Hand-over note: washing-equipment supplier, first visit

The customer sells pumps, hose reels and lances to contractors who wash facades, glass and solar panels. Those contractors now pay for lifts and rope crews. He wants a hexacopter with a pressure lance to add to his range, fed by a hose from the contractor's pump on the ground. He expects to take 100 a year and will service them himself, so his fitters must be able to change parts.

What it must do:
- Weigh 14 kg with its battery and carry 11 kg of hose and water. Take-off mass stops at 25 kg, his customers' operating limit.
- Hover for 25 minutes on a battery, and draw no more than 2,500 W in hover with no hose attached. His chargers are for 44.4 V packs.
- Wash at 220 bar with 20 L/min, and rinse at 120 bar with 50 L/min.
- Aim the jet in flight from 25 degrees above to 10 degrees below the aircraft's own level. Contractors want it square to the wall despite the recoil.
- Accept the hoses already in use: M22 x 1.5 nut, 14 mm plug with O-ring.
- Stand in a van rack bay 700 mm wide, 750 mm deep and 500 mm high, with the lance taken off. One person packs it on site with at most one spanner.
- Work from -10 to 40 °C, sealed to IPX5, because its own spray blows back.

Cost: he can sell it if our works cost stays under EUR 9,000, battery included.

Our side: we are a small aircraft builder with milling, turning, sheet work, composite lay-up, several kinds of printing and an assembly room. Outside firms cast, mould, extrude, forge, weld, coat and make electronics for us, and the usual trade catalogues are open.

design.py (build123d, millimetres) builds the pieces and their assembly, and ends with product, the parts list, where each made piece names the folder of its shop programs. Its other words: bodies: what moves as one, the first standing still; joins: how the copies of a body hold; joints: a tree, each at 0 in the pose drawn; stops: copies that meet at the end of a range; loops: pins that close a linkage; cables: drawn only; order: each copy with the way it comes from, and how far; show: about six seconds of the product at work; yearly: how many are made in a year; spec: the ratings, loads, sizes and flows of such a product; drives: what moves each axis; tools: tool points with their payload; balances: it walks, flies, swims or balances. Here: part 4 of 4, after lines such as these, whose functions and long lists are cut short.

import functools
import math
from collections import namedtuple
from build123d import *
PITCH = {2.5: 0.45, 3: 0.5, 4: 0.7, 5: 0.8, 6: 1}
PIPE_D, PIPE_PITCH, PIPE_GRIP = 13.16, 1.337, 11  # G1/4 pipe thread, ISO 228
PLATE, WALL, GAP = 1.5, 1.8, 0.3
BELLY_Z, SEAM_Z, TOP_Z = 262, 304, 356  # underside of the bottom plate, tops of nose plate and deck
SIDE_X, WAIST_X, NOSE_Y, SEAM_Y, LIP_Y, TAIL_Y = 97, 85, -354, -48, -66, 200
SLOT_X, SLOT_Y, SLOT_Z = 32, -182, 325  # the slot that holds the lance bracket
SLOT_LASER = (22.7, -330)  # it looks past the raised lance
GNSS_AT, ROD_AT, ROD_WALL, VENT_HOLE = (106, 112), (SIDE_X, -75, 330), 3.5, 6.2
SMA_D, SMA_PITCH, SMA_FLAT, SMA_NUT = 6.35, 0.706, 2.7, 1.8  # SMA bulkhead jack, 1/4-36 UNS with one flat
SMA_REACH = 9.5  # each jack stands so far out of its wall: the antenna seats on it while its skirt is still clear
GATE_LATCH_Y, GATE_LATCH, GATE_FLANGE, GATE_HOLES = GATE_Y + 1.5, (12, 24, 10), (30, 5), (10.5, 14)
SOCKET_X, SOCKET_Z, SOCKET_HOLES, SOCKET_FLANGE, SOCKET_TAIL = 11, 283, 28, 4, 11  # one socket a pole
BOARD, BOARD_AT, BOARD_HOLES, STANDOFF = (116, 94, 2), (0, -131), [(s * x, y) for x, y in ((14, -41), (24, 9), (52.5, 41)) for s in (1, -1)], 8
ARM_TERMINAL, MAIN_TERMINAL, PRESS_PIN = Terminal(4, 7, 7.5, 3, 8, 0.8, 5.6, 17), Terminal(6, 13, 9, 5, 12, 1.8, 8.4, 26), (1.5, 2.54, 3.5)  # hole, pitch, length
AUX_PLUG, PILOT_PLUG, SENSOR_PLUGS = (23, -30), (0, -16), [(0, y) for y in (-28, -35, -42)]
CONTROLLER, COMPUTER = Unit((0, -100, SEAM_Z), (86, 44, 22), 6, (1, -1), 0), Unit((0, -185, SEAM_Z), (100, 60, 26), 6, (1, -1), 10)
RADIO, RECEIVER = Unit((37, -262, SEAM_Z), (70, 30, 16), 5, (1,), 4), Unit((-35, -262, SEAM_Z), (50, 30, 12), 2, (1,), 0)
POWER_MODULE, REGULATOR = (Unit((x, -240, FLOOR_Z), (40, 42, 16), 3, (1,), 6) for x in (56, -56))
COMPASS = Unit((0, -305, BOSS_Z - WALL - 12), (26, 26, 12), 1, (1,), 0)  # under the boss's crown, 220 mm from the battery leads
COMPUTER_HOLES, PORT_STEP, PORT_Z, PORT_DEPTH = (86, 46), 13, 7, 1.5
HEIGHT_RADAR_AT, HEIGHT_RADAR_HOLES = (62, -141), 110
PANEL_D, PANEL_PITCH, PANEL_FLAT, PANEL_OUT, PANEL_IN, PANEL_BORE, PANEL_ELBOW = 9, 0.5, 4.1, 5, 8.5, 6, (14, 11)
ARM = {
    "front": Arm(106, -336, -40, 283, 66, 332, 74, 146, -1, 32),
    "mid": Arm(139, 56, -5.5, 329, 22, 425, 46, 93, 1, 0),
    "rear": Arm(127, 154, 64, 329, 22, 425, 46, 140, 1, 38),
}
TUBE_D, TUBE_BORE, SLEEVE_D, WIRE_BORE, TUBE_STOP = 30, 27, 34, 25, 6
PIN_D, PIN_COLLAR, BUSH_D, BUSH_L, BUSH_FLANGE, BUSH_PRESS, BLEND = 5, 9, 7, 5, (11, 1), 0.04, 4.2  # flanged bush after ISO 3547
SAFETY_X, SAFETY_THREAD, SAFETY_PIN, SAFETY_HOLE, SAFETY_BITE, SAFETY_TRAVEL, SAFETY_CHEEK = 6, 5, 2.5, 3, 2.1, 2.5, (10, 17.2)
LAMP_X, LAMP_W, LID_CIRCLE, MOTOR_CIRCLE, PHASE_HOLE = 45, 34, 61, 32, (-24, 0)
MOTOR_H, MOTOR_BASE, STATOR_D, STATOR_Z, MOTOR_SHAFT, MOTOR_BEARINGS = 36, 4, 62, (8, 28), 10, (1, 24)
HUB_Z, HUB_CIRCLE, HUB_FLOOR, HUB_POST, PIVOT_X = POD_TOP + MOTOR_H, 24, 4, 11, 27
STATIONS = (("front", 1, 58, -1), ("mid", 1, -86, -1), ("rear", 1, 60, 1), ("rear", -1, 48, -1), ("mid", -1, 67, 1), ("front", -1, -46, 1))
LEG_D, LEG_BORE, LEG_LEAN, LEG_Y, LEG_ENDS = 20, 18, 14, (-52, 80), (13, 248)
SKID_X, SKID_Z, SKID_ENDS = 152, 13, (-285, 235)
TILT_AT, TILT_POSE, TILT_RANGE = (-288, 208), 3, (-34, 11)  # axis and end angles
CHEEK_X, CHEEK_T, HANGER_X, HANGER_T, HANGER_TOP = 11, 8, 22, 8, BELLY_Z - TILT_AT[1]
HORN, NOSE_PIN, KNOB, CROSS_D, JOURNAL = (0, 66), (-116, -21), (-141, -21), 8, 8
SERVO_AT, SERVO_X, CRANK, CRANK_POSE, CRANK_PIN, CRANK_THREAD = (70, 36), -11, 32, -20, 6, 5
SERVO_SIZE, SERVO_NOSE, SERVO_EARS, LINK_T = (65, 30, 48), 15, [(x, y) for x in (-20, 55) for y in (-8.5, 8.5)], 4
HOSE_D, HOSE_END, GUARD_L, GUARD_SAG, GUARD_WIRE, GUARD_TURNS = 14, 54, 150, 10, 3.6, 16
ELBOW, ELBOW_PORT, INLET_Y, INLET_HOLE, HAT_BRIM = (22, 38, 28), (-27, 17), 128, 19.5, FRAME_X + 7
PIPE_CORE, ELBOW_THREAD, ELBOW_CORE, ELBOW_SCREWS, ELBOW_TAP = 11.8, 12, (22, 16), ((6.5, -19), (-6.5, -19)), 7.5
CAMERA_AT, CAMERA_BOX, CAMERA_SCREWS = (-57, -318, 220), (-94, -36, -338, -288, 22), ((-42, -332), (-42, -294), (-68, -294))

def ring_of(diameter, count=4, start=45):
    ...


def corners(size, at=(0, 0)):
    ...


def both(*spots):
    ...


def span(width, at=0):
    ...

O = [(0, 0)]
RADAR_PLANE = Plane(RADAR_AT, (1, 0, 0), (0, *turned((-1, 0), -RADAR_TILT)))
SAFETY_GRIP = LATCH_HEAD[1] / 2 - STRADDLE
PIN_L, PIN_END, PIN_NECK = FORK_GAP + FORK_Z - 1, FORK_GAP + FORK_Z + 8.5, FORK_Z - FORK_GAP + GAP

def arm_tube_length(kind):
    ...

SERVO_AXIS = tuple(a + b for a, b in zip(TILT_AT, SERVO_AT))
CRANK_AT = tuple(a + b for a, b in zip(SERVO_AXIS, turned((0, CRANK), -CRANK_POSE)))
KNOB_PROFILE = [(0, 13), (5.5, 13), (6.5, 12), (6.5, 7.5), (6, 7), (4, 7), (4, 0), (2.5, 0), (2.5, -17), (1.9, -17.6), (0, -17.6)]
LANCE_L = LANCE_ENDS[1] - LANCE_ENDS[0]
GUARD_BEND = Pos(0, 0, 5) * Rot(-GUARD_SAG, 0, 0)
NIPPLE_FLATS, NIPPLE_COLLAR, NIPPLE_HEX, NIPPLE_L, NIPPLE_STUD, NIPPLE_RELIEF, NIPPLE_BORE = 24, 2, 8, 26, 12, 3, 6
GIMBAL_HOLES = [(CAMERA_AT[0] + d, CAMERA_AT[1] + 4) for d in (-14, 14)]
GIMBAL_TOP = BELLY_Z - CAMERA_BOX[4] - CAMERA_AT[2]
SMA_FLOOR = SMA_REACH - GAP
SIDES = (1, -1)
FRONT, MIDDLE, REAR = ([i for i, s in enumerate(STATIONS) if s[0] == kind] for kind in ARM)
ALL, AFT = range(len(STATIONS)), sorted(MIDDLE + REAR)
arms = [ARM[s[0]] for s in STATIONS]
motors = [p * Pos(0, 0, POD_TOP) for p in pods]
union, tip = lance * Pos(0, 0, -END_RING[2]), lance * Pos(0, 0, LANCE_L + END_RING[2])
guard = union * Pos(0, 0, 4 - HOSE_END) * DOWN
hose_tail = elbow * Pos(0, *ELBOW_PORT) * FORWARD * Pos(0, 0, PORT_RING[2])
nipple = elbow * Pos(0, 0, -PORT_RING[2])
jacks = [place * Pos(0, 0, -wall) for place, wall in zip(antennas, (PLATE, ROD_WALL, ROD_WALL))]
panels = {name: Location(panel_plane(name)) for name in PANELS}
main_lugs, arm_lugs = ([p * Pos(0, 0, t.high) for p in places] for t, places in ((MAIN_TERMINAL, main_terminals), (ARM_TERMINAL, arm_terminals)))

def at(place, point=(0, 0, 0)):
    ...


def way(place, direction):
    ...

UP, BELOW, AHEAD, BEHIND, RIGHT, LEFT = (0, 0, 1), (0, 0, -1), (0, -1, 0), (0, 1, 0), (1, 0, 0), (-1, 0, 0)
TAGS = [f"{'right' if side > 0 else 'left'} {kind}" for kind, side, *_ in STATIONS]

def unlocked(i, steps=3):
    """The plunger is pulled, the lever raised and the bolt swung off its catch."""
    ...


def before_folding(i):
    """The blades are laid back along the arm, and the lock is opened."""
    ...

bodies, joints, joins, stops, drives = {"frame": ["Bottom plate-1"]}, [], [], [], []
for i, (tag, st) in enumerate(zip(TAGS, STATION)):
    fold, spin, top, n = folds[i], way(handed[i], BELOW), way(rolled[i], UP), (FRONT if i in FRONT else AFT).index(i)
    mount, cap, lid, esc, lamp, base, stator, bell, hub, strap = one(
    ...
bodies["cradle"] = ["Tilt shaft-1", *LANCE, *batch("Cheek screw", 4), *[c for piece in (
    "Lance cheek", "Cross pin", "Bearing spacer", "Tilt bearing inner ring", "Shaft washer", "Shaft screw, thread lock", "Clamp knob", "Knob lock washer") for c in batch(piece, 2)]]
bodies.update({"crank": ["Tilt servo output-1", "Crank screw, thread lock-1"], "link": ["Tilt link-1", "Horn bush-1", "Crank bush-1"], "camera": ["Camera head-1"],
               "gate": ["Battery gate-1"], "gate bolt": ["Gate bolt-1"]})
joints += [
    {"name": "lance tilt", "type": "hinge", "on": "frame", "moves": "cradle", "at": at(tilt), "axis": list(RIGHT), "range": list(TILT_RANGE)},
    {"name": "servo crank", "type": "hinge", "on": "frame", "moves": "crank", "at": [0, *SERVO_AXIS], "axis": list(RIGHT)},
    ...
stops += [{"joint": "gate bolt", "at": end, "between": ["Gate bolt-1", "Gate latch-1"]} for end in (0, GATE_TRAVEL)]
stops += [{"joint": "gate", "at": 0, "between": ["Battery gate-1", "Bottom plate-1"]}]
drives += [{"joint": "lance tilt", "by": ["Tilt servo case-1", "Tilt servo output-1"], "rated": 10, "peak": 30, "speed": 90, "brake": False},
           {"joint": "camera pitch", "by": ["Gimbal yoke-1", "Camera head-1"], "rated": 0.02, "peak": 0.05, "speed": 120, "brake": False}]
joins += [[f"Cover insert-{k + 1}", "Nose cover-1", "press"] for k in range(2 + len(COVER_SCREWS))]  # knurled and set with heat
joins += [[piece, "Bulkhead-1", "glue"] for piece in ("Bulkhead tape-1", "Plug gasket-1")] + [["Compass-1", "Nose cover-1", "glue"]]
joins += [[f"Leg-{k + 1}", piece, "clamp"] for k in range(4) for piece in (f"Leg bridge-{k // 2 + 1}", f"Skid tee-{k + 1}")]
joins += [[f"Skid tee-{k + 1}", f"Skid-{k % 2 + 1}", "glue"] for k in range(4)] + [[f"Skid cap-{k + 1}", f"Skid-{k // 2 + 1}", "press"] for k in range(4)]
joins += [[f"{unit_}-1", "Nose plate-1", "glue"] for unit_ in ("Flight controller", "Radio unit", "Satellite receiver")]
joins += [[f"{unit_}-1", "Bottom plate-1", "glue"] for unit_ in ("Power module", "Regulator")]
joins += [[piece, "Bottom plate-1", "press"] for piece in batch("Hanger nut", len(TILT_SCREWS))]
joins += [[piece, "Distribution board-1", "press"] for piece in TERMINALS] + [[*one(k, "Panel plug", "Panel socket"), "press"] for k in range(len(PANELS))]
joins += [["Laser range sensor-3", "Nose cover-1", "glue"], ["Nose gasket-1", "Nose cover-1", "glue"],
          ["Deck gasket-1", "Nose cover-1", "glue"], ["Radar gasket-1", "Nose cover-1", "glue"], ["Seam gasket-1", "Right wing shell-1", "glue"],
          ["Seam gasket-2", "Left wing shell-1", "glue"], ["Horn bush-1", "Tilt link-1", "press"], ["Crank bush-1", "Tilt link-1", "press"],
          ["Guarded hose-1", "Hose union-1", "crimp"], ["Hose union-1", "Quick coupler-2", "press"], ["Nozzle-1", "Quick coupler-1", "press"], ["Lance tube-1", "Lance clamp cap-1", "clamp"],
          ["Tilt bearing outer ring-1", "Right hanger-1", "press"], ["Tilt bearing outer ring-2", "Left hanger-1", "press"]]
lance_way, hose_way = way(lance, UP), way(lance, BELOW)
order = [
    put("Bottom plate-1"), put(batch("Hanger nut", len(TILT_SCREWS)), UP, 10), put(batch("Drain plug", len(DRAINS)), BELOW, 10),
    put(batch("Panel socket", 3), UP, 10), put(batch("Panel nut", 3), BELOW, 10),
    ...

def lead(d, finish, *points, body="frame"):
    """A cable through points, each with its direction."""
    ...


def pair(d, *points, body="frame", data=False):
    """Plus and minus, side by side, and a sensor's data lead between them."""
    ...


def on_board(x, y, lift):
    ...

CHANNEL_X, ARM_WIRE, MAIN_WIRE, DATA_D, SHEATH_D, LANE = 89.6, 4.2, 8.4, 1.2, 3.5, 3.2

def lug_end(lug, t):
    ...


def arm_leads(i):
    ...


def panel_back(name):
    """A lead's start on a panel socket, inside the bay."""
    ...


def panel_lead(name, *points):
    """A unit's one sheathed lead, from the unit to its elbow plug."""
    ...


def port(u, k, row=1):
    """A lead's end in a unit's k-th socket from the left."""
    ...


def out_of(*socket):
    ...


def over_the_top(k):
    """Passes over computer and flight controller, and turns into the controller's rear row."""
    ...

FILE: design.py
# Supply rails
#   44.4 V (50.4 full): battery -> anti-spark sockets -> two 6 AWG leads -> distribution board, laid out for 210 A. Hover takes 45 to 60 A, 90 A at 25 kg.
#     Each speed controller takes two 12 AWG leads through its arm's socket and plug, and drives its motor and its lamp.
#     A propeller at full speed draws 26 A; the controllers are set to take 35 A at most, which gives the peak torque up to 3000 rpm.
#     Only the pack's own protection and that limit guard the motor branches, since a blown fuse would drop the aircraft.
#   Flight rails: 2 A fuse -> power module. 12 V, 1 A -> radio, and nothing else.
#     5 V, 3 A -> flight controller -> its current-limited ports -> compass, satellite receiver, height radar and the three lasers.
#   Work rail, 12 V, 15 A: 6.3 A fuse -> regulator -> tilt servo (8 A at stall, on doubled poles) and computer -> camera gimbal and nose radar.
#   Both fuses are sand-filled and break 1500 A at 150 V DC; the pack drives 1260 A into a short. Pulling the battery cuts every rail.
# Signals
#   Each speed controller is steered by a PWM line of its own, so that a pinched lead costs one motor at most.
#   CAN 1 joins only the six controllers: it brings their telemetry, and their throttle if a PWM line fails.
#   CAN 2 joins only the lasers and the height radar. Both buses are stars, ended on the board, and run at 250 kbit/s, which allows branches of 1.2 m.
#   The radio steers and disarms the flight controller by a direct lead, so that no fault on the work rail takes the pilot's control away.
#   The flight controller steers the servo by a lead of its own.
hose_start, hose_end = guard * GUARD_BEND * Pos(0, 0, GUARD_L), hose_tail * Pos(0, 0, 34)
cables = [c for i in ALL for c in arm_leads(i)] + [
    *[lead(MAIN_WIRE, finish, ((s * SOCKET_X, SEAM_Y - SOCKET_TAIL, SOCKET_Z), AHEAD), lug_end(lug, MAIN_TERMINAL))
      for s, finish, lug in zip(SIDES, ("red", "black"), main_lugs)],
    *[c for s, end in ((1, port(POWER_MODULE, 0)), (-1, port(REGULATOR, 2)))
      for c in pair(2.5, (on_board(s * AUX_PLUG[0], AUX_PLUG[1], 1.2), UP), ((s * 30, -172, 297), (s, -0.7, 0)), ((s * 46, -188, 283), (0, -0.5, -1)), end)],
    lead(3, "white", (on_board(*PILOT_PLUG, 1.5), UP), ((3, -140, 298), (0.1, 0.3, 1)), port(CONTROLLER, 3, -1)),
    lead(2, "grey", (on_board(*SENSOR_PLUGS[0], 1), UP), ((-9, -147, 294), (-0.6, 1, 0.6)), port(CONTROLLER, 1, -1)),
    *pair(1.6, out_of(POWER_MODULE, 1), ((62, -196, 280), (0.1, 1, 0.7)), ((42, -143, 300), (-0.5, 0.8, 0.8)), port(CONTROLLER, 5, -1)),
    *pair(1.6, out_of(POWER_MODULE, 2), ((70, -190, 290), (0, 1, 0.4)), ((57, -146, 296), BEHIND), ((56, -135, 307), UP), ((58, -150, 319), AHEAD), ((58, -215, 314), AHEAD),
          port(RADIO, 3)),
    *pair(2, out_of(REGULATOR, 0), ((-69, -204, 276), (0, 1, 0.7)), ((-69, -194, 280), BEHIND), (panel_back("servo")[0], BELOW)),
    lead(DATA_D, "white", out_of(CONTROLLER, 0, -1), ((-48, -140, 304), (-0.6, -0.6, -0.6)), ((-66, -168, 292), (-0.2, -1, -0.3)),
         (at(panels["servo"], (-2, 0, -PANEL_IN)), BELOW)),
    panel_lead("servo", ((SERVO_X - SERVO_SIZE[2], -229, SERVO_AXIS[1]), LEFT), ((-71, -216, 247), (0, 1, 0.3))),
    *pair(2, out_of(REGULATOR, 1), ((-62, -196, 280), (-0.1, 1, 0.7)), ((-44, -150, 295), (0.4, 1, 0.1)), ((-36, -138, 303), UP), port(COMPUTER, 0)),
    panel_lead("camera", ((CAMERA_AT[0] - 17, CAMERA_AT[1] + 20, CAMERA_AT[2] + GIMBAL_TOP - 2), BEHIND), ((-73.7, -283, 238.7), (0, 1, 0.5)),
               ((-70, -275, 246), (1, 0.6, 1.3))),
    *pair(2, panel_back("camera"), ((-39, -254, 294), (0, 1, 0.2)), ((-39, -186, 299), BEHIND), ((-25, -149, 295), (0.3, 1, 0)), ((-22, -141, 303), UP), port(COMPUTER, 1),
          data=True),
    panel_lead("radar", ((HEIGHT_RADAR_AT[0] - 22, -104, BELLY_Z - PANEL_ELBOW[1]), LEFT)),
    *pair(1.6, panel_back("radar"), ((20, -92, 294), AHEAD), ((19, -128, 296), AHEAD), ((19.5, -136, 304), UP), port(CONTROLLER, 4, -1), data=True),
    *pair(2, (at(Location(RADAR_PLANE), (0, 0, -12)), -RADAR_PLANE.z_dir), ((-3, -290, 342), (0, 1, -0.3)), ((-6.5, -238, 314), (0, 1, -0.3)), port(COMPUTER, 2, -1), data=True),
    panel_lead("laser", ((SLOT_LASER[0], SLOT_LASER[1] + 18, SLOT_Z - PANEL_ELBOW[1]), BEHIND), ((19.5, -304.2, SLOT_Z - PANEL_ELBOW[1]), (-1, 1, 0))),
    *pair(1.6, panel_back("laser"), ((6, -280, 343), (0.4, 1, 0)), *over_the_top(4), data=True),
    *pair(1.6, out_of(COMPASS, 0), ((3, -262, 356), (0, 1, -0.7)), *over_the_top(3), data=True),
    *pair(1.6, out_of(RADIO, 2), ((35, -230, 325), (0, 0.4, 1)), *over_the_top(5), data=True),
    *pair(1.6, out_of(RECEIVER, 1), ((-24, -230, 325), (0, 0.4, 1)), *over_the_top(1), data=True),
    *pair(1.6, out_of(COMPUTER, 2), port(CONTROLLER, 2, -1)),
    *pair(1.6, out_of(RADIO, 1), port(COMPUTER, 4, -1)),
    lead(2, "black", (at(jacks[1], (0, 0, -8)), LEFT), ((72, -95, 330), AHEAD), ((68, -200, 318), AHEAD), port(RADIO, 4)),
    lead(2, "black", (at(jacks[2], (0, 0, -8)), RIGHT), ((-40, -100, 344), (1, -1, 0)), ((-4, -205, 343), AHEAD), ((9, -230, 325), (0, -0.4, -1)), port(RADIO, 0)),
    lead(2, "black", (at(jacks[0], (0, 0, -8)), BELOW), ((94, 96, 337), (-0.5, -1, 0)), ((CHANNEL_X, 20, 338), AHEAD), ((CHANNEL_X - 2, -44, 336), AHEAD), ((50, -70, 342), LEFT),
         ((-56, -130, 336), (-0.2, -1, 0)), ((-56, -212, 318), AHEAD), port(RECEIVER, 0)),
    # The hose is 425 mm long between its crimps, where the raised lance asks 399: it keeps slack when pressure shortens it by 4 %.
    # It bends as a whole, no tighter than 78 mm anywhere in the lance's range
    {"d": HOSE_D, "finish": "black rubber", "through": [["cradle", at(hose_start), way(hose_start, UP)], ["frame", [-51, -53, 160], [-0.2, 1, 0.8]],
                                                         ["frame", at(hose_end), list(BEHIND)]]}]


def made(material, finish, *names, **more):
    return {name: {"folder": name.lower().replace(" ", "_"), "material": material, "finish": finish, **more} for name in names}


def bought(what, *names, **more):
    return {name: {"bought": what, **more} for name in names}


def stainless(what, *names):
    return bought(what, *names, material="stainless steel", finish="stainless steel")


def thread(d, start, end, male=False, pitch=None):
    return {"male": male, "d": d, "pitch": pitch or PITCH[d], "from": list(start), "to": list(end)}


def tapped_at(spots, d, z0, z1):
    return [thread(d, (x, y, z0), (x, y, z1)) for x, y in spots]


def pipe(z0, z1, male=False):
    return thread(PIPE_D, (0, 0, z0), (0, 0, z1), male, PIPE_PITCH)


def carbon(d, bore, length, name, work=""):
    return bought(f"carbon fibre tube {d} x {bore}, {length:g} long{work}", name, material="carbon fibre", finish="#262626 plastic",
                  grams=round(1.55e-3 * math.pi / 4 * (d * d - bore * bore) * length))


ALU, INOX = "aluminium 6061-T6", "stainless steel 303"
BLACK, NYLON = "#1a1a1a anodised", "#1c1c1c plastic"
MOTOR = "brushless outrunner motor 6220, 180 rpm/V, 44.4 V 2200 W, 1.87 N m lasting, sensorless"
SERVO = "waterproof steel-gear servo 150 kg cm, 12 V, with magnetic encoder and crank"
GIMBAL = "one-axis gimbal camera 1080p 160 degrees, 12 V, with servo motor and encoder, IP67"
HOSE = "compact braided pressure hose 1/4 inch SAE 100R16, 345 bar, least bend radius 50, 425 long between a crimped quick-coupler plug and a crimped G1/4 end, with spring guard"
PLUNGER = "stainless index plunger M5, pin 2.5, with spring and knob"
GATE_CATCH = "flanged spring latch with a bevelled 5 mm bolt and pull knob, aluminium and stainless"
PANEL = "6 poles of 5 A, keyed, push-pull locking, IP67"
JET = "pressure washer quick coupler 1/4 inch, G1/4, 300 bar, with ball lock, O-ring and 0 degree nozzle"
SMA_FOOT = [thread(SMA_D, (0, 0, SMA_NUT + 0.4), (0, 0, SMA_FLOOR), pitch=SMA_PITCH)]
CONNECTOR = "2 x 60 A and 8 signal poles, keyed, latching, IP67, with sleeved leads"
pieces = {
    **made(ALU, BLACK, "Bottom plate", "Nose plate", "Deck plate"),
    **made("PA12", NYLON, "Right wing shell", "Left wing shell", "Side wall", "Slot liner", "Bulkhead", "Leg bridge", "Skid tee", "Sensor box", "Camera mount"),
    **made("PA12", "#242424 plastic", "Nose cover"),
    **made("foam", "black rubber", "Nose gasket", "Deck gasket", "Seam gasket", "Radar gasket", "Plug gasket"),
    **made(ALU, BLACK, "Side frame", "Right front root", "Left front root", "Right middle root", "Left middle root", "Right rear root", "Left rear root", "Front sleeve", "Rear sleeve",
           "Motor mount", "Clamp cap", "Pod lid", "Rotor hub", "Blade strap", "Right hanger", "Left hanger", "Lance cheek", "Tilt link",
           "Lance clamp", "Lance clamp cap"),
    **made("aluminium 7075-T6", BLACK, "Front latch", "Rear latch"),
    **made("aluminium 5052-H32", BLACK, "Battery gate", "Inlet bracket"),
    **made(ALU, "#c0281e anodised", "Clamp knob"),
    **made(INOX, "stainless steel", "Hinge pin", threads=[thread(PIN_D, (0, 0, -PIN_L - 1), (0, 0, -PIN_END), True)]),
    **made(INOX, "stainless steel", "Tilt shaft", "Bearing spacer", "Cross pin", "Latch nut", "Trunnion"),
    **made("stainless spring steel 301", "stainless steel", "Strike plate"),
    **made("stainless steel 304", "chrome", "Lance tube", threads=[pipe(0, PIPE_GRIP + 1, True), pipe(LANCE_L, LANCE_L - PIPE_GRIP - 1, True)]),
    **made(INOX, "stainless steel", "Inlet elbow",
           threads=[pipe(0, ELBOW_THREAD), thread(PIPE_D, (0, *ELBOW_PORT), (0, ELBOW_PORT[0] + ELBOW_THREAD, ELBOW_PORT[1]), pitch=PIPE_PITCH)]),
    **made(INOX, "stainless steel", "Inlet nipple", threads=[pipe(NIPPLE_STUD, NIPPLE_RELIEF, True)]),
    **made("FR4", "green plastic", "Distribution board"),
    **{name: piece for kind, word in zip(ARM, ("Front", "Middle", "Rear"))
       for name, piece in carbon(TUBE_D, TUBE_BORE, arm_tube_length(kind), f"{word} arm tube", f", drilled for the {word.lower()} arms").items()},
    **carbon(LEG_D, LEG_BORE, LEG_ENDS[1] - LEG_ENDS[0], "Leg"), **carbon(LEG_D, LEG_BORE, SKID_ENDS[1] - SKID_ENDS[0], "Skid"),
    **bought("rubber grommet 4 x 8 x 1.5", "Lid grommet", material="rubber EPDM", finish="black rubber"),
    **bought("snap-in drain plug 6 mm with labyrinth cap, IP66", "Drain plug", material="rubber EPDM", finish="black rubber"),
    **bought(PLUNGER, "Safety plunger", material="stainless steel", finish="blackened steel", threads=[thread(SAFETY_THREAD, (0, 0, 0), (0, 0, -SAFETY_GRIP), True)]),
    **bought(PLUNGER, "Safety pin", material="stainless steel", finish="blackened steel"),
    **bought(GATE_CATCH, "Gate latch", material="aluminium", finish=BLACK, threads=tapped_at(both(GATE_HOLES), 3, 0, -GATE_FLANGE[1])),
    **bought(GATE_CATCH, "Gate bolt", material="stainless steel", finish="stainless steel"),
    **bought(f"round panel socket M9, {PANEL}, potted, with O-ring and leads", "Panel socket", finish="blackened steel", grams=5,
             threads=[thread(PANEL_D, (0, 0, -PLATE), (0, 0, PANEL_OUT), True, PANEL_PITCH)]),
    **bought("panel nut M9 x 0.5", "Panel nut", material="stainless steel", finish="blackened steel", threads=[thread(PANEL_D, (0, 0, 0), (0, 0, 2), pitch=PANEL_PITCH)]),
    **bought(f"round elbow plug, {PANEL}, moulded on its lead", "Panel plug", finish=NYLON, grams=4),
    **{name: piece for word, t, amps, gauge in (("Battery", MAIN_TERMINAL, 250, 6), ("Arm", ARM_TERMINAL, 100, 12)) for name, piece in {
        **bought(f"press-fit screw terminal M{t.size}, {t.pins ** 2} pins, {amps} A", f"{word} terminal", material="brass", finish="tin",
                 threads=tapped_at(O, t.size, t.high, 1.5)),
        **bought(f"ring lug M{t.size}, crimped on {gauge} AWG, with shrink sleeve", f"{word} lug", material="copper", finish="tin")}.items()},
    **bought(f"round socket, {CONNECTOR}", "Arm socket", finish="#d8a800 plastic", grams=9),
    **bought(f"round plug, {CONNECTOR}", "Arm plug", finish="#d8a800 plastic", grams=9),
    **bought("rubber tube cap 20 mm", "Skid cap", material="rubber EPDM", finish="black rubber", grams=6),
    **bought(MOTOR, "Motor base", material="aluminium", finish=BLACK, grams=50, threads=tapped_at(ring_of(MOTOR_CIRCLE), 4, 0, 7)),
    **bought(MOTOR, "Motor stator", material="copper", finish="copper", grams=230),
    **bought(MOTOR, "Motor bell", material="steel", finish=BLACK, grams=126, threads=tapped_at(ring_of(HUB_CIRCLE), 3, MOTOR_H, MOTOR_H - 6)),
    **bought(MOTOR, "Motor bearing outer ring", "Motor bearing inner ring", "Motor clip", material="steel", finish="steel"),
    **bought("potted speed controller 80 A, 12S, isolated PWM and CAN inputs, input limited to 35 A, with 5 V outlet and plugs", "Speed controller", finish="#333333 plastic", grams=55),
    **bought("LED navigation lamp 5 V 1 W", "Pod lamp", finish="#b8b8b8 plastic", grams=3),
    **bought("folding propeller blade 22 x 8 inch, anticlockwise", "Blade CCW", material="PA6-GF30", finish="#303030 plastic", grams=29),
    **bought("folding propeller blade 22 x 8 inch, clockwise", "Blade CW", material="PA6-GF30", finish="#303030 plastic", grams=29),
    **bought("PTFE washer 6.2 x 15 x 0.5", "Blade washer", material="PTFE", finish=NYLON),
    **bought("flanged polymer plain bush 5 x 7 x 5, flange 11 x 1", "Hinge bush", material="PPS-GF40", finish="#555555 plastic"),
    **bought("polymer plain bush 8 x 10 x 4", "Horn bush", material="PPS-GF40", finish="#555555 plastic"),
    **bought("polymer plain bush 6 x 8 x 4", "Crank bush", material="PPS-GF40", finish="#555555 plastic"),
    **bought("self-adhesive foam tape 4 x 1.5", "Bulkhead tape", material="foam", finish="black rubber"),
    **bought("screw-in membrane vent M6 x 0.75, IP67", "Vent", material="PA6", finish=NYLON, threads=[thread(6, (0, 0, 0), (0, 0, -7), True, 0.75)]),
    **bought("copper sealing ring G1/4, 13.5 x 18 x 1.5", "Port sealing ring", material="copper", finish="copper"),
    **bought("copper sealing ring 8 x 11.5 x 1", "Lance sealing ring", material="copper", finish="copper"),
    **bought("lithium polymer battery pack 12S 44.4 V 30 Ah 10C in a hard case, with grip, protection board, thermistor and recessed touch-proof contacts", "Battery", finish="#2a2a30 plastic", grams=4900),
    **bought("single-pole anti-spark battery socket 210 A, 300 A peak, with a floating 10 mm pin in an insulating housing", "Battery socket", finish="#d8a800 plastic", grams=18),
    **bought(SERVO, "Tilt servo case", material="aluminium", finish="#303030 paint", grams=165),
    **bought(SERVO, "Tilt servo output", material="aluminium", finish=BLACK, grams=14, threads=tapped_at([(0, CRANK)], CRANK_THREAD, 2.5, -SERVO_X - LINK_T / 2 - 0.2)),
    **bought("stainless shoulder screw 6 x 4.4, M5", "Crank screw, thread lock", material="stainless steel", finish="stainless steel",
             threads=[thread(CRANK_THREAD, (0, 0, -LINK_T - 0.4), (0, 0, -LINK_T - 6.4), True)]),
    **stainless("sealed ball bearing 688-2RS, 8 x 16 x 5", "Tilt bearing outer ring", "Tilt bearing inner ring"),
    **bought(JET, "Quick coupler", material="stainless steel", finish="chrome", grams=55, threads=[pipe(-PIPE_GRIP, 0)]),
    **bought(JET, "Nozzle", material="stainless steel", finish="#b02820 plastic", grams=16),
    **bought(HOSE, "Hose union", material="stainless steel", finish="blackened steel", grams=45),
    **bought(HOSE, "Guarded hose", material="rubber NBR", finish="black rubber", grams=75),
    **bought(HOSE, "Hose tail", material="stainless steel", finish="blackened steel", grams=45, threads=[pipe(0, -PIPE_GRIP, True)]),
    **bought(GIMBAL, "Gimbal yoke", finish=NYLON, grams=45, threads=tapped_at([(x - CAMERA_AT[0], y - CAMERA_AT[1]) for x, y in GIMBAL_HOLES], 3, GIMBAL_TOP, GIMBAL_TOP - 4)),
    **bought(GIMBAL, "Camera head", finish="#14161c plastic", grams=40),
    **bought("obstacle radar sensor 77 GHz, 12 V 2 W, CAN, IP67", "Nose radar", finish="#c9ccd6 plastic", grams=45),
    **bought("height radar sensor 24 GHz, 5 V 1.5 W, CAN, IP67", "Height radar", finish=NYLON, grams=95, threads=tapped_at([(0, y) for y in span(HEIGHT_RADAR_HOLES)], 3, 0, -8)),
    **bought("laser range sensor 20 m, 5 V 0.5 W, CAN, IP65", "Laser range sensor", finish="#3a3a3e plastic", grams=12),
    **bought("helical RTK satellite antenna, SMA", "Satellite antenna", finish=NYLON, grams=20, threads=SMA_FOOT),
    **bought("rod antenna 2.4 GHz with elbow, SMA", "Rod antenna", finish=NYLON, grams=14, threads=SMA_FOOT),
    **{name: piece for word, wall in (("Satellite", PLATE), ("Antenna", ROD_WALL)) for name, piece in bought(
        f"SMA bulkhead jack 1/4-36 x {wall + SMA_REACH:g} with flat, sealed, on a coaxial lead", f"{word} jack", material="stainless steel", finish="stainless steel",
        threads=[thread(SMA_D, (0, 0, 0), (0, 0, wall + SMA_REACH), True, SMA_PITCH)]).items()},
    **bought("SMA panel nut 1/4-36", "Antenna nut", material="stainless steel", finish="stainless steel", threads=[thread(SMA_D, (0, 0, 0), (0, 0, SMA_NUT), pitch=SMA_PITCH)]),
    **bought("flight controller with gyros, barometer, 8 PWM outputs and 2 CAN buses, 5 V 3 W", "Flight controller", finish="#b0b0b4 paint", grams=75),
    **bought("compass sensor module 5 V 0.3 W, I2C", "Compass", finish="#505058 plastic", grams=9),
    **bought("companion computer 12 V 10 W in a finned case", "Companion computer", material="aluminium", finish="#3a3a3a paint", grams=170,
             threads=tapped_at(corners(COMPUTER_HOLES), 3, 0, 8)),
    **bought("radio and video link air unit 12 V 4 W", "Radio unit", finish="#505058 paint", grams=45),
    **bought("RTK satellite receiver 5 V 1 W", "Satellite receiver", finish="#204878 plastic", grams=25),
    **bought("potted power module 60 V to 5 V 3 A and 12 V 1 A, both short-proof, IP67", "Power module", finish="#505058 paint", grams=35),
    **bought("potted step-down regulator 60 V to 12 V 15 A, IP67", "Regulator", finish="#505058 paint", grams=55),
    **bought("aluminium hexagon standoff M3 x 8", "Board standoff", material="aluminium", finish="aluminium", threads=tapped_at(O, 3, 0, STANDOFF)),
    # Screws in metal go in with medium thread lock
    **stainless("ISO7380 M3x5", "Board screw"), **stainless("ISO7380 M3x6", "Gimbal screw", "Gate latch screw"), **stainless("CLINCH M4", "Hanger nut"),
    **stainless("ISO7380 M6x8", "Battery lug screw"), **stainless("ISO7380 M4x6", "Arm lug screw"), **stainless("ISO4762 M4x35", "Draw screw, thread lock"),
    **stainless("ISO7380 M4x20", "Blade bolt"), **stainless("ISO10511 M4", "Blade nut"),
    **stainless("wave spring washer 6.4 x 12 x 0.2, three waves, free height 1, 55 N at 0.7", "Blade wave washer"),
    **stainless("stainless spacer 4.2 x 6 x 9", "Blade spacer"), **stainless("ISO2338 3x5", "Sleeve pin", "Pod pin"),
    **stainless("ISO7380 M3x8", "Deck screw", "Lip screw", "Nose plate screw", "Frame screw", "Root screw", "Lid screw", "Height radar screw", "Computer screw"),
    **stainless("ISO7380 M3x10", "Bracket screw"), **stainless("ISO7380 M4x8", "Motor screw, thread lock", "Elbow screw, thread lock"),
    **stainless("ISO7380 M4x10", "Shaft screw, thread lock"), **stainless("ISO7380 M4x16", "Cheek screw"),
    **stainless("ISO4762 M3x8", "Hub screw, thread lock"), **stainless("ISO4762 M3x35", "Box screw"), **stainless("ISO4762 M3x12", "Cap screw"),
    **stainless("ISO4762 M3x14", "Bridge screw"), **stainless("ISO4762 M3x16", "Leg screw"), **stainless("ISO4762 M3x18", "Sleeve screw"),
    **stainless("ISO4762 M3x22", "Lance screw"), **stainless("ISO4762 M3x50", "Cover screw"), **stainless("ISO4762 M4x10", "Hanger screw", "Servo screw, thread lock"),
    **stainless("TAPPING 2.9x9.5", "Shell screw", "Camera mount screw"), **stainless("TAPPING 2.9x13", "Socket screw"), **stainless("TAPPING 2.2x9.5", "Radar screw"),
    **stainless("ISO10511 M3", "Sleeve nut", "Leg nut"), **stainless("ISO4035 M6x0.75", "Vent nut"), **stainless("ISO7089 M4", "Shaft washer"),
    **stainless("conical spring washer 5.3 x 11 x 1.2", "Hinge washer"), **stainless("serrated lock washer 5.3 x 9 x 0.6", "Knob lock washer"),
    **bought("INSERT M3x5", "Cover insert"), **stainless("ISO7040 M5", "Hinge nut"), **stainless("ISO2338 8x50", "Stop bar")}
pieces["Clamp knob"]["threads"] = [thread(5, (0, 0, -5), (0, 0, KNOB_PROFILE[-1][1]), True)]
pieces["Lance clamp"]["threads"] = [thread(5, (-CHEEK_X, *KNOB), (CHEEK_X, *KNOB))]


def flying(turns, **more):
    return {**{f"{tag} rotor": 360 * turns * s[3] for tag, s in zip(TAGS, STATIONS)}, **more}


def stowed(turns):
    return {name: angle + flying(turns).get(name, 0) for i in ALL for name, angle in before_folding(i).items()}


def folded(stations):
    return {f"{TAGS[i]} fold": arms[i].fold for i in stations}


NOZZLE_TIP = at(tip, (0, 0, 45))
product = {
    "name": "Facade cleaning hexacopter drone",
    "yearly": 100,
    "pieces": pieces,
    "bodies": bodies,
    "joins": joins,
    "joints": joints,
    "stops": stops,
    "loops": [{"between": ["link", "crank"], "at": [0, *CRANK_AT], "axis": list(RIGHT)}],
    "drives": drives,
    # The lance carries only its water, and the recoil stands under loads; the inlet carries the hose
    "tools": [{"on": "Nozzle-1", "at": NOZZLE_TIP, "payload_kg": 0.05}, {"on": "Inlet nipple-1", "at": at(nipple, (0, 0, -NIPPLE_L)), "payload_kg": 11}],
    "balances": True,
    "cables": cables,
    "order": order,
    "show": [{"move": flying(2, **{"lance tilt": TILT_RANGE[1], "camera pitch": 50}), "seconds": 0.9, "steady": True},
             {"move": flying(5, **{"lance tilt": TILT_RANGE[0], "camera pitch": -20}), "seconds": 1.6, "steady": True},
             {"move": flying(7, **{"lance tilt": 0, "camera pitch": 0}), "seconds": 1.2, "steady": True},
             *[{"move": {name: value for i in ALL for name, value in unlocked(i, steps).items()}, "seconds": 0.2} for steps in (1, 2)],
             {"move": stowed(7), "seconds": 0.6}, {"move": folded(FRONT + REAR), "seconds": 1}, {"move": folded(MIDDLE), "seconds": 0.7}],
    "spec": {"grams": 14000, "volts": 44.4, "watts": 2500, "run_hours": 0.42, "celsius": [-10, 40], "use": "outdoor, wet", "ip": 5,  # IPX5
             "mates": [["Inlet nipple-1", "M22x1.5"]],
             "flows": [{"of": "water", "bar": 220, "in": at(nipple, (0, 0, 2 - NIPPLE_L)), "out": at(hose_tail, (0, 0, 32)), "bore": 5},
                       {"of": "water", "bar": 220, "in": at(guard * GUARD_BEND, (0, 0, GUARD_L - 2)), "out": at(tip, (0, 0, 44)), "bore": 1}],
             "loads": [{"on": "Nozzle-1", "newtons": 130, "way": hose_way, "at": NOZZLE_TIP}, {"on": "Inlet nipple-1", "newtons": 110, "way": list(BELOW)},
                       *[{"on": f"Motor mount-{i + 1}", "newtons": 75, "way": list(UP), "at": at(motors[i])} for i in (FRONT[0], MIDDLE[0])],
                       {"in": "Lance tube-1", "bar": 220}, {"in": "Inlet elbow-1", "bar": 220}]},
}
